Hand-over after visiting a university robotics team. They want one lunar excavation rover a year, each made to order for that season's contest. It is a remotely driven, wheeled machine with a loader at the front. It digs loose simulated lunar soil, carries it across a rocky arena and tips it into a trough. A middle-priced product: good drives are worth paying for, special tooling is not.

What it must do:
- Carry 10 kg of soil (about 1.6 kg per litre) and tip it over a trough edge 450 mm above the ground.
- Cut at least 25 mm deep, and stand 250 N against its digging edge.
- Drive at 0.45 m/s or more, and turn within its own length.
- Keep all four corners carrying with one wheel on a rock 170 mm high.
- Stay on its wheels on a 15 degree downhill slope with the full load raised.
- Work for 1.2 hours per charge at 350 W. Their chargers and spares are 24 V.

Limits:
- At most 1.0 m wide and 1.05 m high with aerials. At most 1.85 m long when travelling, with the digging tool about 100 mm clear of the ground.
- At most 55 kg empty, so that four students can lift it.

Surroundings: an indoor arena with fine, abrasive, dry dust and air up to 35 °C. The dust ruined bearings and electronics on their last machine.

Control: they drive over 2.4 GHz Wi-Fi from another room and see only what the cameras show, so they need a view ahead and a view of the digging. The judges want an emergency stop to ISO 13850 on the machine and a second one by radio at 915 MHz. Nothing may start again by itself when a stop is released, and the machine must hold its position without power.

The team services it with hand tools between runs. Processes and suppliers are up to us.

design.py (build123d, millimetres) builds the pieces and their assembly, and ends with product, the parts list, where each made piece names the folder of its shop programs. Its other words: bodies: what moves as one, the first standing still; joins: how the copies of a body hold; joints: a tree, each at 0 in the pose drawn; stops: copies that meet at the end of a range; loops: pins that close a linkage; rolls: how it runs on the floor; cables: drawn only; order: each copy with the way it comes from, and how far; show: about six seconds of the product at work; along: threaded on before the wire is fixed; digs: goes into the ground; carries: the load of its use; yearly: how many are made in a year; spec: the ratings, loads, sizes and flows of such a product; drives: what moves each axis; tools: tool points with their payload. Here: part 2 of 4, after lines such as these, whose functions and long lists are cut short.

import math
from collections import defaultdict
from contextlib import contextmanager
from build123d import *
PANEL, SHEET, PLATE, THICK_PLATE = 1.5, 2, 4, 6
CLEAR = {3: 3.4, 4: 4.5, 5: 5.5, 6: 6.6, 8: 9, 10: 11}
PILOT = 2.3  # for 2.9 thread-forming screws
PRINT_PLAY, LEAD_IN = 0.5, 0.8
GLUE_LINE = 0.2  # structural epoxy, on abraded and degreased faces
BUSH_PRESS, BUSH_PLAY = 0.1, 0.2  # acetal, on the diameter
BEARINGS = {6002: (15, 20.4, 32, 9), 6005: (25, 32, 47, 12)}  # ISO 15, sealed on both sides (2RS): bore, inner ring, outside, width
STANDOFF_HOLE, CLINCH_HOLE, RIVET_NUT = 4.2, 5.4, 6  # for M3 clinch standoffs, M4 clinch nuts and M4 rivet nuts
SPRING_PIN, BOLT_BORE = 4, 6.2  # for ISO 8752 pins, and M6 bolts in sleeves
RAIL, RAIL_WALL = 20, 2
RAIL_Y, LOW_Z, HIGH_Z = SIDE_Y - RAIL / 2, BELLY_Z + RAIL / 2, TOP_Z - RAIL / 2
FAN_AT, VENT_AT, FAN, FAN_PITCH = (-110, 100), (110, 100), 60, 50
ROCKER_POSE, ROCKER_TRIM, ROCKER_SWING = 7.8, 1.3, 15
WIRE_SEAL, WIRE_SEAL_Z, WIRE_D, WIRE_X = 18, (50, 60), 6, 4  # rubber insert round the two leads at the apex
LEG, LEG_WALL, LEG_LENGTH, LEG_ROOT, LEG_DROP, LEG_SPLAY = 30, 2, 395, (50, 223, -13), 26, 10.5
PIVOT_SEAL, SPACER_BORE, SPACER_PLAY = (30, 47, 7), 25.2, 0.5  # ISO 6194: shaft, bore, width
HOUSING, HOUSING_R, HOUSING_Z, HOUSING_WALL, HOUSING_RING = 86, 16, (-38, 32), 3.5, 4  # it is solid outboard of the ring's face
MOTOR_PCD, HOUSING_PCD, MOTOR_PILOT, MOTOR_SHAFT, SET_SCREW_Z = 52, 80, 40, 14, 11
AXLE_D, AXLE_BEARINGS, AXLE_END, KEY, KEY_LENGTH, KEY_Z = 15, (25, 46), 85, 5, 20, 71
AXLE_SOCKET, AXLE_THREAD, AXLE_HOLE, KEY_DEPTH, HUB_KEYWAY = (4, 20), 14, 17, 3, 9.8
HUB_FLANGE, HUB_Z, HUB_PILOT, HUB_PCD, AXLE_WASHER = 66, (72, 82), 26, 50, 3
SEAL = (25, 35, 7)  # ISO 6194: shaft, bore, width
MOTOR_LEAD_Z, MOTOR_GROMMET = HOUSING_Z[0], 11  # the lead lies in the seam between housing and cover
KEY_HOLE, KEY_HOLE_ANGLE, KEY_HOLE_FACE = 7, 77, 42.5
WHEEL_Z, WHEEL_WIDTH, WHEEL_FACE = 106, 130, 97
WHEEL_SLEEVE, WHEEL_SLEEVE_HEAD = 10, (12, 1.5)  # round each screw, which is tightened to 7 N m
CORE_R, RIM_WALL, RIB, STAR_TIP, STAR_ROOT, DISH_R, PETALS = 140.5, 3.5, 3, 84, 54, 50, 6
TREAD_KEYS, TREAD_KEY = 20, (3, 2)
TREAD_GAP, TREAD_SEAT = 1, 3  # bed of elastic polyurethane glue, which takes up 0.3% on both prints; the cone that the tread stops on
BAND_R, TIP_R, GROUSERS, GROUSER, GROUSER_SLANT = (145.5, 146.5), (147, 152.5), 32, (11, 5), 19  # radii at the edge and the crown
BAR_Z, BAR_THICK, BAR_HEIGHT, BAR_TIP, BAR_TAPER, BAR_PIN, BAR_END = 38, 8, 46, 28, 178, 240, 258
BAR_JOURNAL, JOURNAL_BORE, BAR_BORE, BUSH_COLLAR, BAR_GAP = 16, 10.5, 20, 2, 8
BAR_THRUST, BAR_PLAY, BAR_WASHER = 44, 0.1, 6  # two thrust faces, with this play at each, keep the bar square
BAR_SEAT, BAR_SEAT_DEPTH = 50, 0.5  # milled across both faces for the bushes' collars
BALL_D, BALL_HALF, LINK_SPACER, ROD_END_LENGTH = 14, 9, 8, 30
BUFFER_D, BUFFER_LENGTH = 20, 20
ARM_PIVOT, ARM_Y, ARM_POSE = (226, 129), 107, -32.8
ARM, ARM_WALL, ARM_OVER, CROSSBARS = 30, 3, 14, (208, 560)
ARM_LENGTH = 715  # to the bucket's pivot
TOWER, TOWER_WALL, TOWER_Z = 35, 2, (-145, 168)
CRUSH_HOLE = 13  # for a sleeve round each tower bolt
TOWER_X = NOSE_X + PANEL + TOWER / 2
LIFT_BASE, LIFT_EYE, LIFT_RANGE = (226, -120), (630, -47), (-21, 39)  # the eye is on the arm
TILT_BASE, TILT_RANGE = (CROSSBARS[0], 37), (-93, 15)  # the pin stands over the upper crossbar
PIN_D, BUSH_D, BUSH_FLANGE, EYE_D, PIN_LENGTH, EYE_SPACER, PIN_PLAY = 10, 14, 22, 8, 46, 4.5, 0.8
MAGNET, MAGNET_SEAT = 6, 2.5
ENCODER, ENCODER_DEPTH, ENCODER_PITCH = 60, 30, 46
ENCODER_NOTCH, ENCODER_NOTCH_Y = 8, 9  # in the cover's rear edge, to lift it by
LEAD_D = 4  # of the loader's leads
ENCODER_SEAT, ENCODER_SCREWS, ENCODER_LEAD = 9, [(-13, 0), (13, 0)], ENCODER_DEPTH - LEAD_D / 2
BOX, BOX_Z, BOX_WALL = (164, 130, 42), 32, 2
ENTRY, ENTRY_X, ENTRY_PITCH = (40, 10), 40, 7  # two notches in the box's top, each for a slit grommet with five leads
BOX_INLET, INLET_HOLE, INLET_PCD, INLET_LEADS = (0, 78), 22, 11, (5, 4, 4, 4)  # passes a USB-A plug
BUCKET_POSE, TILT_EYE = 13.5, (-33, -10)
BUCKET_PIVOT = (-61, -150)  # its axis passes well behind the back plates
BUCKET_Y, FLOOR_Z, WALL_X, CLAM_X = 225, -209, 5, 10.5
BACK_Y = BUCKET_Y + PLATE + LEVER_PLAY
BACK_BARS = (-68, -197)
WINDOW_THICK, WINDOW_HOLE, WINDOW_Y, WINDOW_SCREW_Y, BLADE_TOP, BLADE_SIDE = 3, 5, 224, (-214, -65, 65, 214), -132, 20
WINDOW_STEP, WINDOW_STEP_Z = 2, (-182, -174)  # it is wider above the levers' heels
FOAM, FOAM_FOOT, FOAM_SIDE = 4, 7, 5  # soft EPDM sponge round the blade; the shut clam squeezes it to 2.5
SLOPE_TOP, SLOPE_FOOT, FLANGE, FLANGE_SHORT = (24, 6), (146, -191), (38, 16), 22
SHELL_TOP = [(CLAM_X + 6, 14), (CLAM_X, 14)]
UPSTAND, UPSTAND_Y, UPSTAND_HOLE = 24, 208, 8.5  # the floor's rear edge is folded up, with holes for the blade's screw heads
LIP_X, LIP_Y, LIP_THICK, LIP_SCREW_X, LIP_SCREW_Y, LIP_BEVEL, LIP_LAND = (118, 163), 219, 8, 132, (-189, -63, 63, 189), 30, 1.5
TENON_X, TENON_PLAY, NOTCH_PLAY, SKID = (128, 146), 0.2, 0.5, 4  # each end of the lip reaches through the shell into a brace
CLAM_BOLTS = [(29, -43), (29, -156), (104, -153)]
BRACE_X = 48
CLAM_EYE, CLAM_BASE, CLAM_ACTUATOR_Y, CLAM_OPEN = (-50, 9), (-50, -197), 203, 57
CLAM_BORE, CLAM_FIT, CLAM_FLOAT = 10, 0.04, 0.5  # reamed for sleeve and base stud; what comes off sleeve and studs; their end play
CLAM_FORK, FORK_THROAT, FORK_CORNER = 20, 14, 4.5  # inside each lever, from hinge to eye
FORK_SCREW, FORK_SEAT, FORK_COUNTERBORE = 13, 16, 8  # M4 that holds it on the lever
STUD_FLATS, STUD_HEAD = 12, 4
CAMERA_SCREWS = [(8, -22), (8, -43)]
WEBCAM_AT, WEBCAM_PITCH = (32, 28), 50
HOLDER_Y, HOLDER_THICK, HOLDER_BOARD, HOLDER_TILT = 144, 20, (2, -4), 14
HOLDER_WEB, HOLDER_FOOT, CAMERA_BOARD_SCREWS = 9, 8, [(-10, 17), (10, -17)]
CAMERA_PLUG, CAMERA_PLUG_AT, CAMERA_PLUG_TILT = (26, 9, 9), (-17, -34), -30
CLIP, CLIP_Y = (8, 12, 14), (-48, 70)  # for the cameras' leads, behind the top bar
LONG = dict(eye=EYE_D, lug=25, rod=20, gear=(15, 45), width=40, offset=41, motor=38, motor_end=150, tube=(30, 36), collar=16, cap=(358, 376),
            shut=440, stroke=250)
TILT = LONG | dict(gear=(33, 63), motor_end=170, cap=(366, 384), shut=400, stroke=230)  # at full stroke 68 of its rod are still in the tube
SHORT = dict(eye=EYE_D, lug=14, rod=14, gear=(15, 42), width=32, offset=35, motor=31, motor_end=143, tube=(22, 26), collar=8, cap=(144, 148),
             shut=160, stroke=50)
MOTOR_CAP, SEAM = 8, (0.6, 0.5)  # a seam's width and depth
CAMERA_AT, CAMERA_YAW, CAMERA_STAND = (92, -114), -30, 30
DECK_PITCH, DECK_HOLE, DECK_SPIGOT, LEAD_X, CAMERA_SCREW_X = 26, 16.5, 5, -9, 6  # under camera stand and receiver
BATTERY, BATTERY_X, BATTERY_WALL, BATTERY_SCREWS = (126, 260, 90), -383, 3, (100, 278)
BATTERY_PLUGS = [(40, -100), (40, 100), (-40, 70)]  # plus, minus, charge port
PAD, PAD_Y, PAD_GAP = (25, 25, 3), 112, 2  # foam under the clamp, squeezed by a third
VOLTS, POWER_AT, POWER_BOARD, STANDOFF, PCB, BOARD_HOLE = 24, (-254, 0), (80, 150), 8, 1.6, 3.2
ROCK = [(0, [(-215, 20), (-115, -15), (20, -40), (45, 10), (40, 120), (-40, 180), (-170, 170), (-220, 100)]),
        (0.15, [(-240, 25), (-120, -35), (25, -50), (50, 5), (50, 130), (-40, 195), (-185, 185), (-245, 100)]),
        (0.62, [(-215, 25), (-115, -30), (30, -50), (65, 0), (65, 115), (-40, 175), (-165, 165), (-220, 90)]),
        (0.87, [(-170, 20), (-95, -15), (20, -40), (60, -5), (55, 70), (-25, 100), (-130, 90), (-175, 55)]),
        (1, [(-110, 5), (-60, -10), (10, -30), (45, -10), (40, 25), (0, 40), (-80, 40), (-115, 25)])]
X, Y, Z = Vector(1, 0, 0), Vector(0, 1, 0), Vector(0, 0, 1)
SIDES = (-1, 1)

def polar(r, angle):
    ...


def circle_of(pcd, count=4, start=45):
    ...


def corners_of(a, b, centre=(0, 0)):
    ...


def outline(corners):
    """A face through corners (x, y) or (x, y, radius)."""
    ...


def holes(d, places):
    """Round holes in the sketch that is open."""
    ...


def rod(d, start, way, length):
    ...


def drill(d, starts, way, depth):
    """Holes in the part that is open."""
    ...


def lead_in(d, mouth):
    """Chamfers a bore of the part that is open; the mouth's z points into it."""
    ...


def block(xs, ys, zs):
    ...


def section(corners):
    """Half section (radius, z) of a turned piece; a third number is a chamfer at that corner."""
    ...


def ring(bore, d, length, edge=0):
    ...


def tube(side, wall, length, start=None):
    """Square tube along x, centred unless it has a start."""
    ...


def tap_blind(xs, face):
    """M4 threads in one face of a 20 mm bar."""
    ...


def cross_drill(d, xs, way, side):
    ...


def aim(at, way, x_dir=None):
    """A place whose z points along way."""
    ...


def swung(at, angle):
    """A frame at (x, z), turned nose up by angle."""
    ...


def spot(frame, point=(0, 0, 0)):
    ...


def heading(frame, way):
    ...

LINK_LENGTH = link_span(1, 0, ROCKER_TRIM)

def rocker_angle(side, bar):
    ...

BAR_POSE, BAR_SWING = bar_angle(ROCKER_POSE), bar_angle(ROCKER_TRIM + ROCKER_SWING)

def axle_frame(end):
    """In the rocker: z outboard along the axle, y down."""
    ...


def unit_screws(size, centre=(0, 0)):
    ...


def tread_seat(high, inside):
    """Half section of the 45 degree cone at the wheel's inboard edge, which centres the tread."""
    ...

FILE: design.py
def make_wheel_core():
    half, inside, back, face = WHEEL_WIDTH / 2, CORE_R - RIM_WALL, HUB_Z[1] - WHEEL_Z, WHEEL_FACE - WHEEL_Z
    pitch = 360 / PETALS
    star = outline([polar(STAR_TIP if k % 2 else STAR_ROOT, k * pitch / 2) for k in range(2 * PETALS)])
    with BuildPart() as part:
        with BuildSketch():
            add(star)
            for k in range(PETALS):
                for s in SIDES:
                    a, b = Vector(polar(STAR_TIP - 6, (k + s / 2) * pitch)), Vector(polar(CORE_R, k * pitch + s * 3.5))
                    across = (b - a).normalized().cross(Z) * RIB / 2
                    add(outline([(p.X, p.Y) for p in (a - across, b - across, b + across, a + across)]))
        extrude(amount=half, both=True)
        with BuildSketch(Plane.XY.offset(back)):  # room for the hub and the drive's nose
            add(star)
            offset(amount=-RIB, kind=Kind.INTERSECTION)
        extrude(amount=-half, mode=Mode.SUBTRACT)
        with BuildSketch(Plane.XZ):
            with BuildLine():
                TangentArc((DISH_R, face), (inside + 1, half - 6), tangent=(1, 0))
                Polyline((inside + 1, half - 6), (inside + 1, 8 - half), (0, 8 - half), (0, face), (DISH_R, face))
            make_face()
        revolve(axis=Axis.Z, mode=Mode.INTERSECT)
        with BuildSketch():
            Circle(CORE_R)
            with PolarLocations(CORE_R, TREAD_KEYS):
                Rectangle(2 * TREAD_KEY[1], TREAD_KEY[0])
            holes(2 * inside, [(0, 0)])
        extrude(amount=half, both=True)
        revolve(tread_seat(TREAD_SEAT, inside + 1), Axis.Z)
        drill(HUB_PILOT + PRINT_PLAY, [(0, 0, back)], Z, 4.5)
        lead_in(HUB_PILOT + PRINT_PLAY, Pos(0, 0, back))
        drill(23, [(0, 0, back)], Z, 12.5)
        drill(12, [(0, 0, back)], Z, face - back)
        drill(WHEEL_SLEEVE + 2 * GLUE_LINE, [(*p, back) for p in circle_of(HUB_PCD, 4, 0)], Z, face - back)
    return part.part


def make_wheel_sleeve():
    """Takes the screw's preload to the hub, metal on metal, and drives the core. Its epoxy sets with the core screwed to a waxed hub."""
    return flanged_bush(CLEAR[6], WHEEL_SLEEVE, WHEEL_FACE - HUB_Z[1], *WHEEL_SLEEVE_HEAD)


def crown(radii, inside):
    half = WHEEL_WIDTH / 2
    with BuildSketch(Plane.XZ) as sketch:
        with BuildLine():
            ThreePointArc((radii[0], -half), (radii[1], 0), (radii[0], half))
            Polyline((radii[0], half), (inside, half), (inside, -half), (radii[0], -half))
        make_face()
    return sketch.sketch


def make_tread(hand):
    foot, top = CORE_R - 0.5, TIP_R[1] + 1
    with BuildPart() as grouser:
        with BuildSketch(Plane.XY.rotated((hand * GROUSER_SLANT, 0, 0))):
            add(outline([(foot, -GROUSER[0] / 2 - 2), (top, -GROUSER[1] / 2), (top, GROUSER[1] / 2), (foot, GROUSER[0] / 2 + 2)]))
        extrude(amount=WHEEL_WIDTH * 0.6, both=True)
        revolve(crown(TIP_R, BAND_R[0] - 0.7), Axis.Z, mode=Mode.INTERSECT)
    with BuildPart() as part:
        revolve(crown(BAND_R, CORE_R + TREAD_GAP), Axis.Z)
        add([Rot(0, 0, 360 * k / GROUSERS) * grouser.part for k in range(GROUSERS)])
        with BuildSketch(), PolarLocations(CORE_R, TREAD_KEYS):
            Rectangle(2 * (TREAD_KEY[1] + TREAD_GAP), TREAD_KEY[0] + 2 * PRINT_PLAY)
        extrude(amount=WHEEL_WIDTH, both=True, mode=Mode.SUBTRACT)
        revolve(tread_seat(TREAD_SEAT + 0.7, CORE_R - 1), Axis.Z, mode=Mode.SUBTRACT)
    return part.part


def make_tread_left_hand():
    return make_tread(1)


def make_tread_right_hand():
    return make_tread(-1)


# ======== Differential ========

def make_differential_bar():
    half = [(BAR_TAPER, -BAR_HEIGHT / 2, 40), (BAR_END, -BAR_TIP / 2, 4), (BAR_END, BAR_TIP / 2, 4), (BAR_TAPER, BAR_HEIGHT / 2, 40)]
    with BuildPart() as part:
        with BuildSketch():
            add(outline(half + [(-x, -y, r) for x, y, r in half]))
            holes(BAR_BORE, [(0, 0)])
            holes(6, [(s * BAR_PIN, 0) for s in SIDES])
            with Locations((-125, 0), (125, 0)):
                SlotOverall(90, 20, mode=Mode.SUBTRACT)
        extrude(amount=BAR_THICK)
        with BuildSketch(Plane.XY, Plane.XY.offset(BAR_THICK - BAR_SEAT_DEPTH)):
            Rectangle(BAR_SEAT, BAR_HEIGHT)
        extrude(amount=BAR_SEAT_DEPTH, mode=Mode.SUBTRACT)
    return part.part


def flanged_bush(bore, d, length, flange, thick):
    """z = 0 under the flange; the body points to -z."""
    with BuildPart() as part:
        revolve(section([(bore / 2, -length), (d / 2, -length, 0.3), (d / 2, 0), (flange / 2, 0), (flange / 2, thick, 0.3),
                         (bore / 2, thick, 0.3)]), Axis.Z)
    return part.part


def make_bar_bush():
    return flanged_bush(BAR_JOURNAL + BUSH_PLAY, BAR_BORE + BUSH_PRESS, BAR_THICK / 2 - BAR_SEAT_DEPTH - 0.2, BAR_THRUST, BUSH_COLLAR)


JOURNAL_OVER = BUSH_COLLAR - BAR_SEAT_DEPTH + BAR_PLAY  # on each side of the bar


def make_bar_journal():
    return flanged_bush(JOURNAL_BORE, BAR_JOURNAL, BAR_THICK + 2 * JOURNAL_OVER, BAR_THRUST, BAR_GAP - JOURNAL_OVER)


def make_bar_washer():
    return ring(JOURNAL_BORE, BAR_THRUST, BAR_WASHER, 0.3)


def make_link_spacer():
    with BuildPart() as part:
        revolve(section([(BOLT_BORE / 2, 0), (7, 0, 0.3), (7, 3), (4.5, LINK_SPACER), (BOLT_BORE / 2, LINK_SPACER)]), Axis.Z)
    return part.part


# ======== Loader ========

def make_tower():
    with BuildPart() as part:
        add(tube(TOWER, TOWER_WALL, TOWER_Z[1] - TOWER_Z[0], TOWER_Z[0]))
        cross_drill(CLEAR[8], (LOW_Z, HIGH_Z), Z, TOWER)
        drill(CRUSH_HOLE, [(x, 0, TOWER / 2) for x in (LOW_Z, HIGH_Z)], -Z, TOWER_WALL)
    return part.part


def make_crush_sleeve():
    return ring(8.5, CRUSH_HOLE - 0.2, TOWER - TOWER_WALL, 0.3)


CHEEK_BACK = TOWER_X - TOWER / 2 + 7


def make_pivot_cheek():
    back = CHEEK_BACK - ARM_PIVOT[0]
    with BuildPart() as part:
        with BuildSketch():
            add(outline([(back, -60, 3), (back + 26, -60, 3), (-ENCODER / 2 - 6, -ENCODER / 2, 10), (ENCODER / 2, -ENCODER / 2, 5),
                         (ENCODER / 2, ENCODER / 2, 5), (back, ENCODER / 2, 3)]))
            holes(BUSH_D, [(0, 0)])
            holes(3, corners_of(ENCODER_PITCH, ENCODER_PITCH))
        extrude(amount=PLATE)
    return part.part


def ear(radius, base):
    """A lug round the origin that widens to the corners of its base."""
    with BuildSketch() as sketch:
        add(outline(base))
        Circle(radius)
        tips = []
        for corner, hand in ((base[0], 1), (base[-1], -1)):
            reach, bearing = math.hypot(*corner[:2]), math.degrees(math.atan2(corner[1], corner[0]))
            tips.append(polar(radius, bearing - hand * math.degrees(math.acos(radius / reach))))
        add(outline([tips[0], base[0][:2], base[-1][:2], tips[1]]))
    return sketch.sketch


def make_lift_cheek():
    back = CHEEK_BACK - LIFT_BASE[0]
    with BuildPart() as part:
        with BuildSketch():
            add(ear(13, [(back + 28, 45), (back, 45, 3), (back, -18, 3), (back + 28, -18)]))
            holes(EYE_D + 0.1, [(0, 0)])
        extrude(amount=PLATE)
    return part.part


def make_arm():
    with BuildPart() as part:
        add(tube(ARM, ARM_WALL, ARM_LENGTH + 2 * ARM_OVER, -ARM_OVER))
        cross_drill(PIN_D + 0.02, (0, ARM_LENGTH), Y, ARM)
        cross_drill(SPRING_PIN, (0, ARM_LENGTH), Z, ARM)
    return part.part


def make_crossbar():
    with BuildPart() as part:
        add(tube(ARM, ARM_WALL, 2 * ARM_Y - ARM))
        drill(4, [(50, 0, -ARM / 2)], Z, ARM_WALL)  # weld vent
    return part.part


def make_lift_lug():
    top = -LIFT_EYE[1] + 7
    with BuildPart() as part:
        with BuildSketch():
            add(ear(13, [(34, top - 22), (34, top, 3), (-30, top, 3), (-30, top - 22)]))
            holes(EYE_D + 0.1, [(0, 0)])
        extrude(amount=PLATE)
    return part.part


def make_tilt_lug():
    """Sits on the upper crossbar and reaches down its rear face; its front edge stops short of the gearbox."""
    back, top, front = -ARM / 2, ARM / 2 - TILT_BASE[1], TILT["gear"][0] - 6
    with BuildPart() as part:
        with BuildSketch():
            add(outline([(back - 6, top - 16, 2), (back, top - 16), (back, top), (front, top, 2), (front, 15, 4), (-9, 12, 9),
                         (back - 6, top + 4, 10)]))
            holes(EYE_D + 0.1, [(0, 0)])
        extrude(amount=PLATE)
    return part.part


def make_pivot_pin():
    """The recess in its lower end centres the encoder's magnet."""
    r, half, seat = PIN_D / 2, PIN_LENGTH / 2, MAGNET / 2 + 0.05
    with BuildPart() as part:
        revolve(section([(0, MAGNET_SEAT - half), (seat, MAGNET_SEAT - half), (seat, -half), (r, -half, 0.8), (r, half, 0.8), (0, half)]),
                Axis.Z)
        drill(SPRING_PIN, [(-r, 0, 0)], X, PIN_D)
    return part.part


def make_pivot_bush():
    return flanged_bush(PIN_D + BUSH_PLAY, BUSH_D + BUSH_PRESS, PLATE, BUSH_FLANGE, BUSH_COLLAR)


def grooved_pin(d, length, head, groove, width):
    """Half section from the head's underside, z = 0, to the tip; an E-clip sits at z = length."""
    return [(head / 2, 0), (d / 2, 0), (d / 2, length), (groove / 2, length), (groove / 2, length + width), (d / 2, length + width),
            (d / 2, length + width + 2.5, 0.6), (0, length + width + 2.5)]


def make_clevis_pin(gap):
    with BuildPart() as part:
        revolve(section([(0, -3), (6.5, -3, 0.5), *grooved_pin(EYE_D, gap + 2 * PLATE + PIN_PLAY, 13, 6, 0.8)]), Axis.Z)
    return part.part


def make_base_pin():
    return make_clevis_pin(TOWER)


def make_rod_pin():
    return make_clevis_pin(ARM)


def make_eye_spacer():
    return ring(EYE_D + BUSH_PLAY, 15, EYE_SPACER, 0.3)


def make_encoder_housing():
    with BuildPart() as part:
        with BuildSketch():
            RectangleRounded(ENCODER, ENCODER, 5)
            holes(CLEAR[3], corners_of(ENCODER_PITCH, ENCODER_PITCH))
            holes(16, [(0, 0)])
        extrude(amount=ENCODER_DEPTH)
        with BuildSketch(Plane.XY.offset(ENCODER_SEAT)):
            Rectangle(ENCODER - 6, ENCODER - 6)
            with Locations(*corners_of(ENCODER - 10, ENCODER - 10)):
                Rectangle(14, 14, mode=Mode.SUBTRACT)
            with Locations((ENCODER / 2, ENCODER_NOTCH_Y + 2)):  # shuts the cover's notch from behind
                Rectangle(2 * ENCODER_NOTCH + 4, 2 * ENCODER_NOTCH, mode=Mode.SUBTRACT)
        extrude(amount=ENCODER_DEPTH, mode=Mode.SUBTRACT)
        drill(PILOT, ENCODER_SCREWS, Z, ENCODER_SEAT)
        with BuildSketch(Plane.XZ.offset(-ENCODER / 2)), Locations((0, ENCODER_DEPTH)):  # the cover shuts the lead in its notch
            SlotOverall(2 * LEAD_D, LEAD_D, rotation=90)
        extrude(amount=4, mode=Mode.SUBTRACT)
    return part.part


def make_encoder_cover():
    with BuildPart() as part:
        with BuildSketch():
            RectangleRounded(ENCODER, ENCODER, 5)
            holes(CLEAR[3], corners_of(ENCODER_PITCH, ENCODER_PITCH))
            holes(15, [(0, 0)])
            with Locations((ENCODER / 2, ENCODER_NOTCH_Y)):
                SlotOverall(2 * ENCODER_NOTCH, ENCODER_NOTCH, mode=Mode.SUBTRACT)
        extrude(amount=PANEL)
    return part.part


# ======== Bucket ========

BAR_BACK = WALL_X - RAIL


def make_back_bar(extra=()):
    with BuildPart() as part:
        Box(2 * BACK_Y, RAIL, RAIL)
        tap_blind(WINDOW_SCREW_Y, -Y)
        if extra:
            tap_blind(extra, Z)
    return part.part


HOLDER_SCREW_Y = [HOLDER_Y + s * (HOLDER_THICK / 2 + 7) for s in SIDES]


def make_top_bar():
    return make_back_bar(HOLDER_SCREW_Y)


def make_back_plate():
    with BuildPart() as part:
        with BuildSketch():
            add(outline([(10, 13, 8), (-14, 13, 11), (-21, -22, 30), (-21, -155, 40), (-39, -180, 20), (-63, -187, 9),
                         (-63, FLOOR_Z - 1, 11), (10, FLOOR_Z - 1, 2)]))
            holes(BOLT_BORE, [(0, 0)])
            holes(CLAM_BORE, [CLAM_BASE])
        extrude(amount=THICK_PLATE)
    return part.part


def make_hinge_ear():
    # Stands on the top bar and holds the inner end of the clam's hinge bolt
    top = BACK_BARS[0] + RAIL / 2
    with BuildPart() as part:
        with BuildSketch():
            add(outline([(10, 10, 9), (-12, 10, 9), (BAR_BACK - 6, -40, 30), (BAR_BACK - 6, top - 16, 3), (BAR_BACK, top - 16), (BAR_BACK, top),
                         (WALL_X - 4, top), (WALL_X - 4, -40, 30), (10, -8, 9)]))
            holes(BOLT_BORE, [(0, 0)])
        extrude(amount=PLATE)
    return part.part


def make_base_ear():
    # Grips the bottom bar; with the back plate it makes a fork round the clam actuator's base
    low, top, end = BACK_BARS[1] - RAIL / 2, BACK_BARS[1] + RAIL / 2, CLAM_BASE[0] - RAIL / 2
    with BuildPart() as part:
        with BuildSketch():
            add(outline([(end, low, 9), (BAR_BACK, low), (BAR_BACK, top), (WALL_X - 5, top), (WALL_X - 5, top + 10, 2),
                         (BAR_BACK - 5, top + 10, 4), (BAR_BACK - 15, top, 6), (end, top, 9)]))
            holes(EYE_D, [CLAM_BASE])
        extrude(amount=THICK_PLATE)
    return part.part


def make_bucket_ear():
    """Grips the back and top of the bottom bar."""
    x, top, low = BAR_BACK - BUCKET_PIVOT[0], BACK_BARS[1] + RAIL / 2 - BUCKET_PIVOT[1], BACK_BARS[1] - RAIL / 2 - BUCKET_PIVOT[1]
    with BuildPart() as part:
        with BuildSketch():
            add(ear(17, [(x - 6, low), (x + RAIL - 5, low), (x + RAIL - 5, top + 26)]))
            add(outline([(x, low), (x + RAIL, low), (x + RAIL, top), (x, top)]), mode=Mode.SUBTRACT)
            holes(BUSH_D, [(0, 0)])
        extrude(amount=PLATE)
    return part.part


def make_tilt_ear():
    top = BACK_BARS[0] + RAIL / 2
    with BuildPart() as part:
        with BuildSketch():
            add(outline([(-47, 3, 12), (-47, -46, 10), (-28, top - RAIL, 4), (BAR_BACK, top - RAIL), (BAR_BACK, top), (WALL_X - 4, top),
                         (WALL_X - 4, top + 6), (24, top + 6, 3), (24, -4, 5)]))
            holes(EYE_D + 0.1, [TILT_EYE])
            holes(4, CAMERA_SCREWS)
        extrude(amount=PLATE)
    return part.part


WALL_Z = (FLOOR_Z, BACK_BARS[0] + RAIL / 2)
WINDOW_EDGE = [(WINDOW_Y, WALL_Z[0], 2), (WINDOW_Y, WINDOW_STEP_Z[0], 10), (WINDOW_Y + WINDOW_STEP, WINDOW_STEP_Z[1], 10),
               (WINDOW_Y + WINDOW_STEP, WALL_Z[1], 2)]


def both_sides(half):
    return outline(half + [(-y, z, r) for y, z, r in half[::-1]])


def make_window():
    with BuildPart() as part:
        with BuildSketch():
            add(both_sides(WINDOW_EDGE))
            holes(WINDOW_HOLE, [(y, z) for y in WINDOW_SCREW_Y for z in BACK_BARS])
        extrude(amount=WINDOW_THICK)
    return part.part


BLADE_SCREWS = [(y, z) for y in WINDOW_SCREW_Y for z in BACK_BARS if z < BLADE_TOP or abs(y) > WINDOW_Y - BLADE_SIDE]


BLADE_Y, BLADE_FOOT = WINDOW_Y - FOAM_SIDE, WALL_Z[0] + FOAM_FOOT


def make_clam_seal():
    # Glued to the window along its foot and sides, where the shell's rear edges land
    with BuildPart() as part:
        with BuildSketch():
            add(both_sides([*WINDOW_EDGE, (BLADE_Y, WALL_Z[1], 2), (BLADE_Y, BLADE_FOOT, 2)]))
        extrude(amount=FOAM)
    return part.part


def make_blade():
    """Guards the window, and backs the seal's inner edge."""
    half = [(BLADE_Y, BLADE_FOOT, 2), (BLADE_Y, WALL_Z[1], 2), (WINDOW_Y - BLADE_SIDE, WALL_Z[1], 2), (WINDOW_Y - BLADE_SIDE, BLADE_TOP, 4)]
    with BuildPart() as part:
        with BuildSketch():
            add(both_sides(half))
            holes(CLEAR[4], BLADE_SCREWS)
        extrude(amount=SHEET)
    return part.part


LIP_Z = FLOOR_Z + SHEET
NOTCH, RELIEF_X = (TENON_X[0] - NOTCH_PLAY, LIP_Z + LIP_THICK + NOTCH_PLAY), CLAM_X + 2 * SHEET + 0.5


def make_clam_shell():
    """Floor and sides from one blank; the sloping edges are folded inward, the rear edge up. Sealant fills the reliefs."""
    slope = Vector(SLOPE_FOOT[0] - SLOPE_TOP[0], 0, SLOPE_FOOT[1] - SLOPE_TOP[1])
    inside = BUCKET_Y - SHEET
    with BuildPart() as part:
        with BuildSketch(Plane.YZ.offset(CLAM_X)):
            add(outline([(-BUCKET_Y, 20), (-BUCKET_Y, FLOOR_Z, 2 * SHEET), (BUCKET_Y, FLOOR_Z, 2 * SHEET), (BUCKET_Y, 20),
                         (inside, 20), (inside, FLOOR_Z + SHEET, SHEET), (-inside, FLOOR_Z + SHEET, SHEET), (-inside, 20)]))
        extrude(amount=LIP_X[1])
        with BuildSketch(Plane.XZ):
            add(outline([(CLAM_X, FLOOR_Z), (SLOPE_FOOT[0], FLOOR_Z), SLOPE_FOOT, SLOPE_TOP, *SHELL_TOP]))
        extrude(amount=BUCKET_Y, both=True, mode=Mode.INTERSECT)
        add([block((NOTCH[0], LIP_X[1]), sorted((s * LIP_Y, s * BUCKET_Y)), (FLOOR_Z, NOTCH[1])) for s in SIDES], mode=Mode.SUBTRACT)
        add(block((CLAM_X, RELIEF_X), (-UPSTAND_Y - SHEET, UPSTAND_Y + SHEET), (FLOOR_Z, FLOOR_Z + SHEET)), mode=Mode.SUBTRACT)
        with BuildSketch(Plane.XZ):
            add(outline([(CLAM_X, FLOOR_Z + UPSTAND), (CLAM_X, FLOOR_Z, 2 * SHEET), (RELIEF_X, FLOOR_Z), (RELIEF_X, FLOOR_Z + SHEET),
                         (CLAM_X + SHEET, FLOOR_Z + SHEET, SHEET), (CLAM_X + SHEET, FLOOR_Z + UPSTAND)]))
        extrude(amount=UPSTAND_Y, both=True)
        with BuildSketch(Plane.YZ.offset(CLAM_X)):  # mitred ends leave the punch room to fold the sides
            add([outline([(s * UPSTAND_Y, FLOOR_Z + 2 * SHEET), (s * UPSTAND_Y, FLOOR_Z + UPSTAND),
                          (s * (UPSTAND_Y - UPSTAND), FLOOR_Z + UPSTAND)]) for s in SIDES])
        extrude(amount=SHEET, mode=Mode.SUBTRACT)
        drill(UPSTAND_HOLE, [(CLAM_X, y, BACK_BARS[1]) for y in WINDOW_SCREW_Y[1:-1]], X, SHEET)
        with BuildPart(mode=Mode.PRIVATE) as flange:  # x down the slope, y across, z out of it
            with BuildSketch(Plane.YZ):
                with Locations((inside - SHEET, 0)):
                    Circle(2 * SHEET)
                    Circle(SHEET, mode=Mode.SUBTRACT)
                    Rectangle(3 * SHEET, 3 * SHEET, align=Align.MIN, mode=Mode.INTERSECT)
                with Locations((inside - SHEET, SHEET)):
                    Rectangle(FLANGE[0] - 2 * SHEET, SHEET, align=(Align.MAX, Align.MIN))
            extrude(amount=slope.length - FLANGE_SHORT)
            with BuildSketch():
                add(outline([(0, BUCKET_Y + 1), (0, BUCKET_Y - FLANGE[0]), (slope.length - FLANGE_SHORT, BUCKET_Y - FLANGE[1]),
                             (slope.length - FLANGE_SHORT, BUCKET_Y + 1)]))
            extrude(amount=3 * SHEET, mode=Mode.INTERSECT)
        left = aim((SLOPE_TOP[0], 0, SLOPE_TOP[1]), slope.cross(Y), slope) * flange.part
        add([left, left.mirror(Plane.XZ)])
        drill(CLEAR[6], [(x, -BUCKET_Y, z) for x, z in CLAM_BOLTS], Y, 2 * BUCKET_Y)
        drill(CLEAR[5], [(LIP_SCREW_X, y, FLOOR_Z) for y in LIP_SCREW_Y], Z, SHEET)
    return part.part


def make_lip():
    run, outer = (LIP_THICK - LIP_LAND) / math.tan(math.radians(LIP_BEVEL)), BUCKET_Y + PLATE
    half = [(LIP_X[0], LIP_Y), (TENON_X[0], LIP_Y), (TENON_X[0], outer), (TENON_X[1], outer), (TENON_X[1], BUCKET_Y - TENON_PLAY),
            (LIP_X[1], BUCKET_Y - TENON_PLAY)]
    with BuildPart() as part:
        with BuildSketch():
            add(outline(half + [(x, -y) for x, y in half[::-1]]))
            holes(5, [(LIP_SCREW_X, y) for y in LIP_SCREW_Y])
        extrude(amount=LIP_THICK)
        with BuildSketch(Plane.XZ):
            add(outline([(LIP_X[1], LIP_LAND), (LIP_X[1], LIP_THICK), (LIP_X[1] - run, LIP_THICK)]))
        extrude(amount=outer, both=True, mode=Mode.SUBTRACT)
    return part.part


BRACE_TOP = (BRACE_X, -40)
CRANK, CRANK_ANGLE = math.hypot(*CLAM_EYE), math.degrees(math.atan2(CLAM_EYE[1], CLAM_EYE[0]))
CLAM_GAP = SHORT["lug"] + 2 * CLAM_FLOAT  # for the actuator's eyes
CLAM_INSIDE = CLAM_ACTUATOR_Y - CLAM_GAP / 2 - THICK_PLATE  # y of the inner faces of fork and base ear
FORK_LENGTH, FLANGE_Y = BUCKET_Y - CLAM_INSIDE, CLAM_INSIDE - CLAM_FLOAT


def make_clam_lever():
    with BuildPart() as part:
        with BuildSketch():
            add(outline([(-67, -2, 13), (-67, 24, 12), (-20, 30, 60), (6, 23, 20), BRACE_TOP, (BRACE_X, FLOOR_Z, 2),
                         (WALL_X, FLOOR_Z, 2), (WALL_X, BACK_BARS[1] + 8), (CLAM_X, BACK_BARS[1] + 14),  # heel that takes the push of digging to the lower bar
                         (CLAM_X, -50, 10), (-12, -13, 10), (-26, -2, 10)]))  # gusset behind the back plate
            holes(CLAM_BORE, [(0, 0)])
            holes(EYE_D, [CLAM_EYE])
            holes(4, [polar(FORK_SCREW, CRANK_ANGLE)])
            holes(CLEAR[6], CLAM_BOLTS[:2])
        extrude(amount=PLATE)
    return part.part


def make_clam_fork():
    """x from the hinge to the eye, z inboard from the lever. It straddles the rod, and its long bore takes the twist to the hinge."""
    with BuildPart() as part:
        with BuildSketch():
            SlotCenterPoint((CRANK / 2, 0), (CRANK, 0), CLAM_FORK)
            holes(CLAM_BORE, [(0, 0)])
            holes(EYE_D, [(CRANK, 0)])
            holes(CLEAR[4], [(FORK_SCREW, 0)])
        extrude(amount=FORK_LENGTH)
        with BuildSketch(Plane.XZ), Locations((CRANK + CLAM_FORK - FORK_THROAT, BUCKET_Y - CLAM_ACTUATOR_Y)):
            RectangleRounded(2 * CLAM_FORK, CLAM_GAP, FORK_CORNER)
        extrude(amount=CLAM_FORK, both=True, mode=Mode.SUBTRACT)
        drill(FORK_COUNTERBORE, [(FORK_SCREW, 0, FORK_SEAT)], Z, FORK_LENGTH)
        lead_in(CLAM_BORE, aim((0, 0, FORK_LENGTH), -Z))
        lead_in(EYE_D, Pos(CRANK, 0, 0))
    return part.part


def make_clam_brace():
    with BuildPart() as part:
        with BuildSketch():
            add(outline([(BRACE_X, BRACE_TOP[1] - 6), (BRACE_X, -93), (124, FLOOR_Z - SKID, 2), (161, FLOOR_Z - SKID, 3),
                         (161, FLOOR_Z + 5), (BRACE_X + 4, BRACE_TOP[1] - 6)]))
            with Locations((sum(TENON_X) / 2, LIP_Z + LIP_THICK / 2)):
                Rectangle(TENON_X[1] - TENON_X[0] + 2 * TENON_PLAY, LIP_THICK + 2 * TENON_PLAY, mode=Mode.SUBTRACT)
            holes(CLEAR[6], CLAM_BOLTS[2:])
        extrude(amount=PLATE)
    return part.part


def make_clam_sleeve():
    """Its bolt clamps it between back plate and hinge ear; lever and fork turn on it."""
    return flanged_bush(BOLT_BORE, CLAM_BORE - CLAM_FIT, BACK_Y - FLANGE_Y, 17, BUSH_COLLAR)


LEVER_STUD_Y, BASE_STUD_Y = BUCKET_Y + PLATE, BACK_Y + THICK_PLATE  # under their heads


def make_stud(head_y, shoulder=0):
    """A pin from hexagon bar that goes through both cheeks of its fork; shoulder is the length of a thicker root."""
    corners, thick, pin = STUD_FLATS / math.cos(math.pi / 6), (CLAM_BORE - CLAM_FIT) / 2, EYE_D - CLAM_FIT
    root_end = [(thick, 0), (thick, shoulder, 0.3), (pin / 2, shoulder)] if shoulder else [(pin / 2, 0)]
    with BuildPart() as part:
        extrude(outline(circle_of(corners, 6, 0)), -STUD_HEAD)
        revolve(section([(0, -STUD_HEAD), (corners / 2 + 0.5, -STUD_HEAD, 1.3), (corners / 2 + 0.5, 0), (0, 0)]), Axis.Z, mode=Mode.INTERSECT)
        revolve(section([(0, 0), *root_end, *grooved_pin(pin, head_y - FLANGE_Y, 0, 6, 0.8)[2:]]), Axis.Z)
    return part.part


def make_lever_stud():
    return make_stud(LEVER_STUD_Y)


def make_base_stud():
    return make_stud(BASE_STUD_Y, BASE_STUD_Y - CLAM_ACTUATOR_Y - CLAM_GAP / 2)


CAMERA_ARM_THICK = 16
WEBCAM_FRAME = Pos(*WEBCAM_AT) * Rot(0, 0, WEBCAM_PITCH - BUCKET_POSE)


def make_camera_arm():
    seat = [tuple(spot(WEBCAM_FRAME, p))[:2] for p in ((0, -11), (0, 11))]
    with BuildPart() as part:
        with BuildSketch():
            add(outline([(1, -54, 2), (17, -54, 2), (15, -10, 20), (10, 17, 3), (40, 10, 2), (44, 17), *seat, (18, 36, 4), (-4, 30, 6),
                         (1, -12, 20)]))
            holes(CLEAR[4], CAMERA_SCREWS)
        extrude(amount=CAMERA_ARM_THICK)
        with BuildSketch():  # web under the head
            add(outline([(8, -12), (24, -12, 2), (32, 15), (8, 20)]))
        extrude(amount=3)
    return part.part


HOLDER_FRAME = Pos(*HOLDER_BOARD) * Rot(0, 0, HOLDER_TILT)

def make_board_holder():
    """A hook that stands on the top bar, with a web behind the camera board."""
    foot = BACK_BARS[0] + RAIL / 2
    with BuildPart() as part:
        with BuildSketch():
            add(outline([(-6, foot), (WALL_X + 8, foot), (41, -27, 6), (29, 38, 5), (-24, 29, 3), (-22, 21), (19, 28, 2), (28, -24, 4),
                         (-6, foot + 12)]))
        extrude(amount=HOLDER_THICK)
        with BuildSketch():
            add(outline([(-20, 24), (24, 32), (33, -26), (10, -42), (-6, -47), (-18, -33)]))
        extrude(amount=HOLDER_WEB)
        with BuildSketch(Plane.XZ.offset(-foot - HOLDER_FOOT)):
            with Locations((WALL_X - RAIL / 2, HOLDER_THICK / 2)):
                RectangleRounded(RAIL, HOLDER_THICK + 28, 4)
        extrude(amount=HOLDER_FOOT)
        drill(CLEAR[4], [(WALL_X - RAIL / 2, foot, HOLDER_THICK / 2 + y - HOLDER_Y) for y in HOLDER_SCREW_Y], Y, HOLDER_FOOT)
        drill(PILOT, [spot(HOLDER_FRAME, p) for p in CAMERA_BOARD_SCREWS], Z, HOLDER_WEB)
    return part.part


# ======== Bought parts ========

HEADS = {"ISO4762": {3: (5.5, 3), 4: (7, 4), 5: (8.5, 5), 6: (10, 6), 8: (13, 8), 10: (16, 10)},
         "ISO7380": {3: (5.7, 1.65), 4: (7.6, 2.2), 5: (9.5, 2.75), 6: (10.5, 3.3)},
         "ISO4017": {6: (10, 4)}, "TAPPING": {2.9: (5.5, 2.4)}}
LOCK_NUT = (6, 10, 5.2, 7)  # thread, flats, hexagon, whole height
WASHER, THICK_WASHER, RIVET_NUT_LENGTH = 1.6, 4, 9
THIN_NUTS = {"M6": (6, 10, 3.2), "M12x1.5": (12, 18, 6), "M16x1.5": (16, 24, 8)}


def make_screw(kind, d, length):
    head, high = HEADS[kind][d]
    with BuildPart() as part:
        if kind == "ISO4017":
            extrude(outline(circle_of(head / math.cos(math.pi / 6), 6, 0)), high)
        elif kind == "ISO4762":
            revolve(section([(0, 0), (head / 2, 0), (head / 2, high, d / 12), (0, high)]), Axis.Z)
        else:
            revolve(section([(0, 0), (head / 2, 0), (head / 2, 0.15 * high), (0.45 * head, 0.4 * high), (0.25 * head, high), (0, high)]),
                    Axis.Z)
        if kind != "ISO4017":
            extrude(Pos(0, 0, high / 2) * outline(circle_of((0.9 if kind == "ISO4762" else 0.7) * d, 6, 0)), high, mode=Mode.SUBTRACT)
        revolve(section([(0, 0), (0, -length), (d / 2, -length, d / 8), (d / 2, 0)]), Axis.Z)
    return part.part


def make_nut(d, flats, high, top=0):
    with BuildPart() as part:
        extrude(outline(circle_of(flats / math.cos(math.pi / 6), 6, 0)), high)
        if top:
            add(rod(0.9 * flats, (0, 0, 0), Z, top))
        drill(d, [(0, 0, 0)], Z, max(high, top))
    return part.part


def make_sunk(bore, d, length):
    """An insert, rivet nut, pin or rod: it lies below z = 0."""
    with BuildPart() as part:
        revolve(section([(bore / 2, 0), (bore / 2, -length), (d / 2, -length), (d / 2, 0)]), Axis.Z)
    return part.part


def make_clip(groove, d):
    with BuildPart() as part:
        with BuildSketch():
            Circle(d / 2)
            holes(groove, [(0, 0)])
            add(outline([(0, -0.42 * groove), (d, -0.42 * groove), (d, 0.42 * groove), (0, 0.42 * groove)]), mode=Mode.SUBTRACT)
        extrude(amount=0.7)
    return part.part


def make_key():
    with BuildPart() as part:
        with BuildSketch():
            SlotOverall(KEY_LENGTH, KEY)
        extrude(amount=KEY)
    return part.part


def make_turned(corners):
    with BuildPart() as part:
        revolve(section(corners), Axis.Z)
    return part.part


def make_grommet(bore, hole, wall):
    return make_turned([(bore / 2, 2), (bore / 2, -wall - 1.5), (hole / 2 + 1, -wall - 1.5), (hole / 2 + 1, -wall), (hole / 2, -wall),
                        (hole / 2, 0), (hole / 2 + 2, 0), (hole / 2 + 2, 2, 1)])


def make_lead_seal(blank, leads):
    """Rubber with a tight hole for each lead (diameter, place); the slit to lay it in is left off."""
    with BuildPart() as part:
        add(blank)
        for d, at in leads:
            drill(d, [(*at, 15)], -Z, 30)
    return part.part


ENTRY_LEADS = [ENTRY_PITCH * k for k in range(-2, 3)]


def make_entry_grommet():
    """Slides into its notch; as moulded it stands 0.3 proud, by which the lid squeezes it."""
    wide, deep = ENTRY
    with BuildPart() as part:
        add(block((-wide / 2, wide / 2), (-deep / 2 - 0.3, deep / 2), (-BOX_WALL, 0)))
        add([block((-wide / 2 - 2, wide / 2 + 2), (-deep / 2 - 0.3, deep / 2 + 2), (z, z + 3)) for z in (0, -BOX_WALL - 3)])
        drill(LEAD_D, [(x, 0, 3) for x in ENTRY_LEADS], -Z, BOX_WALL + 6)
    return part.part


def make_cable_clip():
    high, wide, long = CLIP
    with BuildPart() as part:
        with BuildSketch(Plane.YZ):
            add(outline([(-wide / 2, 0), (wide / 2, 0), (wide / 2, 1.5), (3.5, 1.5), (3.5, high, 3), (-3.5, high, 3), (-3.5, 1.5),
                         (-wide / 2, 1.5)]))
            holes(LEAD_D, [(0, high / 2)])
        extrude(amount=long / 2, both=True)
    return part.part


def make_camera_plug():
    with BuildPart() as part:
        Box(*CAMERA_PLUG, align=(Align.CENTER, Align.CENTER, Align.MIN))
        chamfer(part.edges().group_by(Axis.Z)[-1], 1.5)
    return part.part


def make_shaft_seal(size):
    """As moulded: lip and rim are drawn into the shaft and the bore that they press on."""
    shaft, bore, width = size[0] / 2, size[1] / 2 + 0.1, size[2]
    return make_turned([(bore, 0), (bore, width), (shaft + 0.8, width), (shaft + 0.8, 4), (shaft - 0.4, 2), (shaft + 0.8, 0.8),
                        (shaft + 2, 0.8), (shaft + 2, width - 2), (bore - 1.6, width - 2), (bore - 1.6, 0)])


def make_pad():
    with BuildPart() as part:
        Box(*PAD, align=(Align.CENTER, Align.CENTER, Align.MAX))
    return part.part


def make_gland():
    with BuildPart() as part:
        revolve(section([(3.3, -8), (6, -8), (6, 5.5), (8.4, 5.5), (8.4, 17), (6, 22), (3.3, 22)]), Axis.Z)
        add(make_nut(12, 15, 3.5))
    return part.part


def make_gear_motor():
    """Gearhead, flat motor and brake, one behind the other."""
    with BuildPart() as part:
        revolve(section([(0, -112), (24, -112, 1), (24, -90), (28.5, -90, 1), (28.5, -55), (30, -55), (30, 0, 0.5), (MOTOR_PILOT / 2, 0),
                         (MOTOR_PILOT / 2, 3, 0.5),
                         (MOTOR_SHAFT / 2 + 0.05, 3), (MOTOR_SHAFT / 2 + 0.05, -20), (0, -20)]), Axis.Z)
        add(block((-6, 6), (-35, -20), (-90, MOTOR_LEAD_Z + 8)))
        drill(5, circle_of(MOTOR_PCD), -Z, 12)
    return part.part


def make_motor_shaft():
    with BuildPart() as part:
        revolve(section([(0, -19.9), (MOTOR_SHAFT / 2, -19.9), (MOTOR_SHAFT / 2, 19, 0.5), (0, 19)]), Axis.Z)
        with BuildSketch(Plane.YZ):  # DIN 6885 key, 5 x 5 x 14
            with Locations((0, 10.5)):
                SlotOverall(14, KEY, rotation=90)
        extrude(amount=MOTOR_SHAFT / 2 + KEY - KEY_DEPTH)
    return part.part


def make_rod_end():
    """The pin runs along z, the shank along x."""
    with BuildPart() as part:
        Cylinder(9.5, 5.5)
        add(Solid.make_cone(2.7, 5, 6, Plane((8, 0, 0), z_dir=X)))
        add(rod(10, (14, 0, 0), X, ROD_END_LENGTH - 14))
        Sphere(BALL_D / 2 + 0.03, mode=Mode.SUBTRACT)
        drill(6, [(ROD_END_LENGTH, 0, 0)], -X, 14)
    return part.part


def make_rod_end_ball():
    with BuildPart() as part:
        Sphere(BALL_D / 2)
        Cylinder(4, 2 * BALL_HALF)
        drill(6.05, [(0, 0, -BALL_HALF)], Z, 2 * BALL_HALF)
    return part.part


def actuator_tube(size, grow=0):
    wide, high = (v + 2 * grow for v in size["tube"])
    return outline([(-wide / 2, wide / 2, wide / 3), (-wide / 2, wide / 2 - high, 3), (wide / 2, wide / 2 - high, 3),
                    (wide / 2, wide / 2, wide / 3)])


def make_actuator_case(size):
    (back, front), half, motor, up = size["gear"], size["width"] / 2, size["motor"], size["offset"]
    wide, high = size["tube"]
    low = wide / 2 - high - 1
    gearbox = outline([(-half, up + half, half * 0.7), (-half, low, 5), (half, low, 5), (half, up + half, half * 0.7)])
    with BuildPart() as part:
        with BuildSketch(Plane.XZ):
            with Locations((back / 2, 0)):
                SlotCenterToCenter(back, size["rod"])
        extrude(amount=size["lug"] / 2, both=True)
        with BuildSketch(Plane.YZ.offset(back)):
            add(gearbox)
        extrude(amount=front - back)
        with BuildSketch(Plane.YZ.offset(back + 9)):  # seam of the gearbox's cover
            add(gearbox)
            add(offset(gearbox, -SEAM[1], mode=Mode.PRIVATE), mode=Mode.SUBTRACT)
        extrude(amount=SEAM[0], mode=Mode.SUBTRACT)
        with BuildSketch(Plane.YZ.offset(front + SEAM[0])):  # collar at the tube's root
            add(actuator_tube(size, 0.8))
        extrude(amount=size["collar"])
        with BuildSketch(Plane.YZ.offset(front)):
            add(actuator_tube(size))
            with GridLocations(wide, 6, 2, 3), Locations((0, wide / 2 - high / 2 - 3)):
                Rectangle(1.6, 2, mode=Mode.SUBTRACT)
        extrude(amount=size["cap"][0] - front)
        add([rod(motor, (front, 0, up), X, size["motor_end"] - front), rod(motor / 3, (size["motor_end"], 0, up), X, 3)])
        add([rod(5, (size["motor_end"], 0, up + s * motor / 3), X, 1.5) for s in SIDES])
        with BuildSketch(Plane.YZ.offset(size["motor_end"] - MOTOR_CAP)), Locations((0, up)):  # seam of the motor's end cap
            Circle(motor / 2)
            Circle(motor / 2 - SEAM[1], mode=Mode.SUBTRACT)
        extrude(amount=SEAM[0], mode=Mode.SUBTRACT)
        drill(size["rod"] + 0.2, [(front + 5, 0, 0)], X, size["cap"][0])
        drill(size["eye"] + 0.1, [(0, -half, 0)], Y, 2 * half)
    return part.part


def make_actuator_cap(size):
    with BuildPart() as part:
        with BuildSketch(Plane.YZ.offset(size["cap"][0])):
            add(actuator_tube(size, 1))
            holes(size["rod"] + 0.1, [(0, 0)])
        extrude(amount=size["cap"][1] - size["cap"][0])
        wide, high = size["tube"]
        drill(wide / 6, [(size["cap"][1], s * wide / 3, wide * 2 / 3 - high) for s in SIDES], -X, 1.5)  # sunk screw heads
    return part.part


def make_actuator_rod(size):
    d = size["rod"]
    with BuildPart() as part:
        add(rod(d, (d / 2 + 1, 0, 0), -X, size["shut"] + d / 2 + 1 - size["gear"][1] - 5))
        chamfer(part.edges().group_by(Axis.X)[-1], 1)
        drill(size["eye"] + 0.1, [(0, -d, 0)], Y, 2 * d)
    return part.part


def make_unit(size):
    """A cased module with a terminal strip on top and two M3 threads below."""
    with BuildPart() as part:
        with BuildSketch():
            RectangleRounded(size[0], size[1], 3)
        extrude(amount=size[2] - 8)
        add(block((-size[0] / 2 + 4, size[0] / 2 - 4), (-6, 6), (0, size[2])))
        drill(3, unit_screws(size), Z, 5.5)
    return part.part


def make_battery():
    with BuildPart() as part:
        with BuildSketch():
            RectangleRounded(*BATTERY[:2], 6)
        extrude(amount=BATTERY[2])
        add([rod(12, (*p, 0), Z, BATTERY[2] + 8) for p in BATTERY_PLUGS])
    return part.part


def make_fan(depth):
    """A fan or an outlet, each with its guard."""
    with BuildPart() as part:
        with BuildSketch():
            RectangleRounded(FAN, FAN, 4)
            holes(4, corners_of(FAN_PITCH, FAN_PITCH))
            holes(FAN - 6, [(0, 0)])
            Circle(11)
            with PolarLocations(19, 7):
                Rectangle(20, 4, rotation=25)
        extrude(amount=depth)
        add([Pos(0, 0, depth - 1.5) * ring(d - 3, d, 1.5) for d in (33, 45)])
    return part.part


def make_panel_unit(top, depth):
    """A 22 mm panel device: z = 0 on the panel, a ring nut clamps the sheet from below."""
    return make_turned([(0, -depth), (11, -depth), (11, 0), *top])


def make_camera():
    with BuildPart() as part:
        with BuildSketch(Plane.YZ.offset(-15)):
            with Locations((0, 21)):
                RectangleRounded(42, 42, 3)
        extrude(amount=30)
        drill(19, [(15, 0, 21)], -X, 4)
        drill(4, [tuple(polar(CAMERA_SCREW_X, -CAMERA_YAW))], Z, 8)
    return part.part


def make_receiver():
    with BuildPart() as part:
        with BuildSketch():
            RectangleRounded(46, 40, 4)
        extrude(amount=30)
        with BuildSketch(), Locations((6, 5)):
            RectangleRounded(34, 30, 4)
        extrude(amount=82)
        chamfer(part.edges().group_by(Axis.Z)[-1], 2)
        add(rod(DECK_HOLE - PRINT_PLAY, (LEAD_X, 0, 0), -Z, DECK_SPIGOT))
        drill(3, [(LEAD_X, s * DECK_PITCH / 2, 0) for s in SIDES], Z, 8)
    return part.part


def make_webcam():
    with BuildPart() as part:
        with BuildSketch():
            with Locations((18, 0)):
                RectangleRounded(36, 18, 2)
        extrude(amount=15, both=True)
        drill(10, [(24, -9, 0)], Y, 2)
    return part.part


def make_module(size, screws, parts):
    """A small bought board with its chips (x, y, width, length, height); a negative height lies underneath."""
    with BuildPart() as part:
        with BuildSketch():
            RectangleRounded(*size, 2)
            holes(BOARD_HOLE, screws)
        extrude(amount=PCB)
        add([block((x - a / 2, x + a / 2), (y - b / 2, y + b / 2), (0, PCB + h) if h > 0 else (h, 0)) for x, y, a, b, h in parts])
    return part.part


def make_strap(width):
    half = LEG / 2
    with BuildPart() as part:
        with BuildSketch(Plane.YZ):
            add(outline([(-half - 1, -half - 1, 1), (half + 1, -half - 1, 1), (half + 1, half + 1), (0, half + 12, 5),
                         (-half - 1, half + 1)]))
            add(outline([(-half, -half), (half, -half), (half, half + 0.4), (0, half + 10.6, 4), (-half, half + 0.4)]), mode=Mode.SUBTRACT)
        extrude(amount=width / 2, both=True)
    return part.part


def make_rock():
    with BuildPart() as part:
        rings = [[Vector(x, y, share * ROCK_HEIGHT) for x, y in corners] for share, corners in ROCK]
        faces = [Face(Wire.make_polygon(rings[0])), Face(Wire.make_polygon(rings[-1]))]
        for low, high in zip(rings, rings[1:]):
            for k in range(len(low)):
                faces += [Face(Wire.make_polygon([low[k - 1], low[k], high[k]])),
                          Face(Wire.make_polygon([low[k - 1], high[k], high[k - 1]]))]
        add(Solid(Shell(faces)).fix())
    return part.part



ROCKER_ANGLE = {-1: ROCKER_POSE, 1: rocker_angle(1, BAR_POSE)}
ON_CHASSIS = {s: swung((0, 0), ROCKER_ANGLE[s]) * Rot(0, 0, 90 - 90 * s) for s in SIDES}
CENTRES = {(s, e): spot(ON_CHASSIS[s] * axle_frame(s * e), (0, 0, WHEEL_Z)) for s in SIDES for e in SIDES}  # side, front or rear
UP = (CENTRES[1, 1] - CENTRES[1, -1]).cross(CENTRES[1, -1] - CENTRES[-1, -1]).normalized()
CROWN_R = ((WHEEL_WIDTH / 2) ** 2 + (TIP_R[1] - TIP_R[0]) ** 2) / (2 * (TIP_R[1] - TIP_R[0]))
RADIAL_UP = Vector(UP.X, 0, UP.Z).normalized()
CONTACT = RADIAL_UP * (CROWN_R - TIP_R[1]) - UP * CROWN_R  # from a wheel's centre to its lowest point
CHASSIS = aim(UP * UP.dot(CENTRES[1, 1] + CONTACT), UP, UP.cross(X)).inverse()
ROCK_TOP = spot(CHASSIS, CENTRES[-1, 1] + CONTACT)
ROCK_HEIGHT = ROCK_TOP.Z

ROCKER = {s: CHASSIS * ON_CHASSIS[s] for s in SIDES}
BAR = CHASSIS * Pos(0, 0, BAR_Z) * Rot(BAR_POSE, 0, 0)
ARMS = CHASSIS * swung(ARM_PIVOT, ARM_POSE)
BUCKET = ARMS * swung((ARM_LENGTH, 0), BUCKET_POSE - ARM_POSE) * Pos(-BUCKET_PIVOT[0], 0, -BUCKET_PIVOT[1])
FORWARD, LEFT, UPWARD = (heading(CHASSIS, v) for v in (X, Y, Z))
SIDE_NAME, END_NAME = {-1: "right", 1: "left"}, {-1: "rear", 1: "front"}
WHEEL_CLOCK = {1: 90, -1: 180}  # each wheel on its hub


# ======== Pieces ========

pieces, makers = {}, {}
BLACK, BLACK_PLASTIC, DARK, BRIGHT, ORANGE = "#141416 paint", "#18181a plastic", "#55585e paint", "aluminium", "#ff6a2a plastic"
AL, AL_SHEET, STAINLESS, ACETAL = "aluminium 6061-T6", "aluminium 5052-H32", "stainless steel 303", "acetal (POM)"


def made(material, finish, *names):
    for name in names:
        folder = name.lower().replace(" ", "_")
        pieces[name], makers[name] = {"folder": folder, "material": material, "finish": finish}, globals()["make_" + folder]


def bought(name, what, maker, **more):
    pieces[name], makers[name] = {"bought": what, **more}, maker
    return name


def threads(d, pitch, starts, way, depth, male=False):
    return [{"male": male, "d": d, "pitch": pitch, "from": Vector(p), "to": Vector(p) + way * depth} for p in starts]


made(AL, BRIGHT, "Long rail", "Corner post", "End rail", "Front rail", "Buffer rail", "Floor rail", "Mast rail", "Tail post",
     "Pivot gusset", "Pivot tube", "Mast", "Leg", "Pivot sleeve", "Pivot spacer", "Wheel sleeve",
     "Pivot retainer", "Bearing carrier", "Seal cap", "Housing sleeve", "Leg sleeve", "Crush sleeve", "Arm", "Crossbar", "Lift lug", "Tilt lug")
made(AL, "hard anodised aluminium", "Wheel hub")  # the seal's lip runs on it
made(AL, BLACK, "Tower", "Pivot cheek", "Lift cheek", "Back bar", "Top bar", "Bucket ear", "Tilt ear", "Hinge ear", "Base ear")
made(AL, DARK, "Differential bar", "Back plate", "Clam lever", "Clam brace", "Clam fork")
made(AL_SHEET, BLACK, "Side panel", "Switch panel", "Front panel", "Rear panel", "Floor panel", "Lid", "Deck", "Clam shell")
made(AL_SHEET, BRIGHT, "Tray", "Battery clamp", "Encoder cover")
made(AL_SHEET, "#4a463e paint", "Blade")
made(STAINLESS, "stainless steel", "Wheel axle", "Axle spacer", "Axle washer", "Pivot shaft", "Bar journal", "Bar washer", "Link spacer",
     "Pivot pin", "Base pin", "Rod pin", "Lever stud", "Base stud")
made("stainless steel 304", "stainless steel", "Lip")
made("phosphor bronze", "bronze", "Clam sleeve")
made(ACETAL, BLACK_PLASTIC, "Bar bush", "Pivot bush", "Eye spacer")
made("PC", "clear", "Window")
made("foam", "black rubber", "Clam seal")
made("PA12", ORANGE, "Wheel core", "Board holder")
made("PA12", "#2b2a29 plastic", "Tread left hand", "Tread right hand")
made("PA12", BLACK_PLASTIC, "Knuckle", "Leg plug", "Housing front left", "Housing front right", "Housing rear left", "Housing rear right",
     "Motor cover", "Mast foot", "Mast head", "Camera stand", "Encoder housing", "Battery box", "Loader box", "Loader lid", "Camera arm")
made("PETG", "#34363f plastic", "Knuckle cover")
made("FR4", "green", "Power board", "Loader board")

# 0.2 N m at 3300 rpm x 100 x 0.78 = 15.6 N m at 33 rpm, 0.53 m/s; the brake holds 0.4 N m at the motor, 40 at the wheel
GEAR_MOTOR = "planetary gear motor 24 V 70 W brushless, 100:1, 33 rpm, with encoder, spring-applied brake and keyed shaft"
bought("Gear motor", GEAR_MOTOR, make_gear_motor, finish="steel", grams=1200, threads=threads(5, 0.8, circle_of(MOTOR_PCD), -Z, 12))
bought("Motor shaft", GEAR_MOTOR, make_motor_shaft, finish="steel", grams=50)
# Motor, gears and self-locking screw pass on 23% of the power drawn: 750 N x 15 mm/s of 50 W, 500 N x 8 mm/s of 18 W
for kind, size, watts, push, grams in (("Long", LONG, 50, "750 N, 15 mm/s", (950, 280, 15)), ("Tilt", TILT, 50, "750 N, 15 mm/s", (950, 280, 15)),
                                       ("Short", SHORT, 18, "500 N (holds 1000 N), 8 mm/s", (430, 50, 3))):
    what = (f"linear actuator 24 V {watts} W, {size['stroke']} mm stroke from {size['shut']} closed, {push}, IP54, self-locking, "
            "with two end switches and potentiometer")
    bought(f"{kind} actuator case", what, lambda size=size: make_actuator_case(size), finish=BRIGHT, grams=grams[0])
    bought(f"{kind} actuator rod", what, lambda size=size: make_actuator_rod(size), finish="chrome", grams=grams[1])
    bought(f"{kind} actuator cap", what, lambda size=size: make_actuator_cap(size), finish=BLACK_PLASTIC, grams=grams[2])
for number, (bore, race, d, width) in BEARINGS.items():
    bought(f"Inner ring {number}", f"BEARING {number}-2RS", lambda a=(bore, race, width, width / 30): ring(*a), finish="steel", material="steel")
    bought(f"Outer ring {number}", f"BEARING {number}-2RS", lambda a=(race + 0.2, d, width, width / 30): ring(*a), finish="steel",
           material="steel")
ROD_END = "high-misalignment rod end, 6 mm bore, M6 female"
LINK_ROD = round(LINK_LENGTH - 2 * ROD_END_LENGTH + 20)
bought("Rod end", ROD_END, make_rod_end, finish="zinc steel", grams=18, threads=threads(6, 1, [(ROD_END_LENGTH, 0, 0)], -X, 14))
bought("Rod end ball", ROD_END, make_rod_end_ball, finish="steel", grams=8)
bought("Link rod", f"ROD M6x{LINK_ROD}", lambda: make_sunk(0, 6, LINK_ROD))
bought("Buffer", f"rubber stop roller {BUFFER_D} x {BUFFER_LENGTH} on a steel sleeve", lambda: ring(8.2, BUFFER_D, BUFFER_LENGTH, 1),
       finish="black rubber", grams=12)
for name, size, grams in (("Shaft seal", SEAL, 7), ("Pivot seal", PIVOT_SEAL, 13)):
    bought(name, "lip seal {} x {} x {} NBR".format(*size), lambda size=size: make_shaft_seal(size), finish="black rubber",
           material="rubber NBR", grams=grams)
bought("Key", f"parallel key DIN 6885 A {KEY} x {KEY} x {KEY_LENGTH}", make_key, finish="steel", grams=4)
bought("Set screw", "ISO4026 M6x6", lambda: make_sunk(0, 6, 6))
bought("Spring pin", f"slotted spring pin {SPRING_PIN} x {ARM}, heavy duty", lambda: make_sunk(2.4, SPRING_PIN + 0.04, ARM),
       finish="blackened steel", material="spring steel", grams=2)
bought("Rivet nut", "flush rivet nut M4, grip 0.5 to 2.5", lambda: make_sunk(4, RIVET_NUT, RIVET_NUT_LENGTH), finish="zinc steel",
       material="steel", grams=1.3,
       threads=threads(4, 0.7, [(0, 0, -3)], -Z, RIVET_NUT_LENGTH - 3))  # its bulge behind the wall is left off
bought("Clinch nut", "CLINCH M4", lambda: make_turned([(2, -0.9), (CLINCH_HOLE / 2, -0.9), (CLINCH_HOLE / 2, 0), (3.95, 0), (3.95, 2),
        (2, 2)]))
bought("Washer M8", "ISO7089 M8", lambda: ring(8.4, 16, WASHER))
bought("Washer M6", "ISO7089 M6", lambda: ring(6.4, 12, WASHER))
bought("Thick washer M10", "hardened washer DIN 6340 M10", lambda: ring(10.5, 28, THICK_WASHER), finish="zinc steel", grams=16)
bought("Clip 6", "DIN6799 6", lambda: make_clip(6, 12))
for d, length in ((4, 6), (5, 8), (6, 12)):  # the stock inserts take a hole of d + 1
    bought(f"Insert M{d}", f"INSERT M{d}x{length}", lambda d=d, length=length: make_sunk(d, d + 1, length))
bought("Lock nut M6", "ISO7040 M6", lambda: make_nut(*LOCK_NUT))
for thread, size in THIN_NUTS.items():
    bought(f"Thin nut M{size[0]}", f"ISO4035 {thread}", lambda a=size: make_nut(*a))
bought("Standoff", f"STANDOFF M3x{STANDOFF}", lambda: ring(3, STANDOFF_HOLE, STANDOFF))
bought("Gland", "GLAND M12", make_gland, finish=BLACK_PLASTIC)
RUBBER = dict(finish="black rubber", material="rubber")
bought("Motor grommet", "slit rubber grommet 7 x 11", lambda: make_grommet(7, MOTOR_GROMMET, HOUSING_WALL), grams=1, **RUBBER)
bought("Box grommet", "slit cable entry grommet 40 x 10 for five 4 mm leads, with strain relief", make_entry_grommet, grams=4, **RUBBER)
bought("Panel grommet", "slit rubber grommet for a 22 mm hole and four leads",
       lambda: make_lead_seal(make_grommet(0, INLET_HOLE, PANEL), zip(INLET_LEADS, circle_of(INLET_PCD))), grams=3, **RUBBER)
SEAL_BLANK = (WIRE_SEAL / 2 + 0.75, WIRE_SEAL_Z[0] - WIRE_SEAL_Z[1])  # as moulded: its bore squeezes it onto the leads
bought("Knuckle seal", "slit rubber sealing insert for an 18 mm bore and two 6 mm leads",
       lambda: make_lead_seal(make_turned([(0, 0), (0, SEAL_BLANK[1]), (*SEAL_BLANK, 1), (SEAL_BLANK[0], 0)]),
                              [(WIRE_D, (s * WIRE_X, 0)) for s in SIDES]), grams=2, **RUBBER)
bought("Blanking plug", "rubber blanking plug for a 7 mm hole",
       lambda: make_turned([(0, -8), (KEY_HOLE / 2 + 0.1, -8, 0.5), (KEY_HOLE / 2 + 0.1, 0), (5, 0), (5, 1.5, 0.5), (0, 1.5)]), grams=0.5, **RUBBER)
bought("Cable clip", "self-adhesive cable clip for a 4 mm lead", make_cable_clip, finish=BLACK_PLASTIC, material="PA6", grams=1)
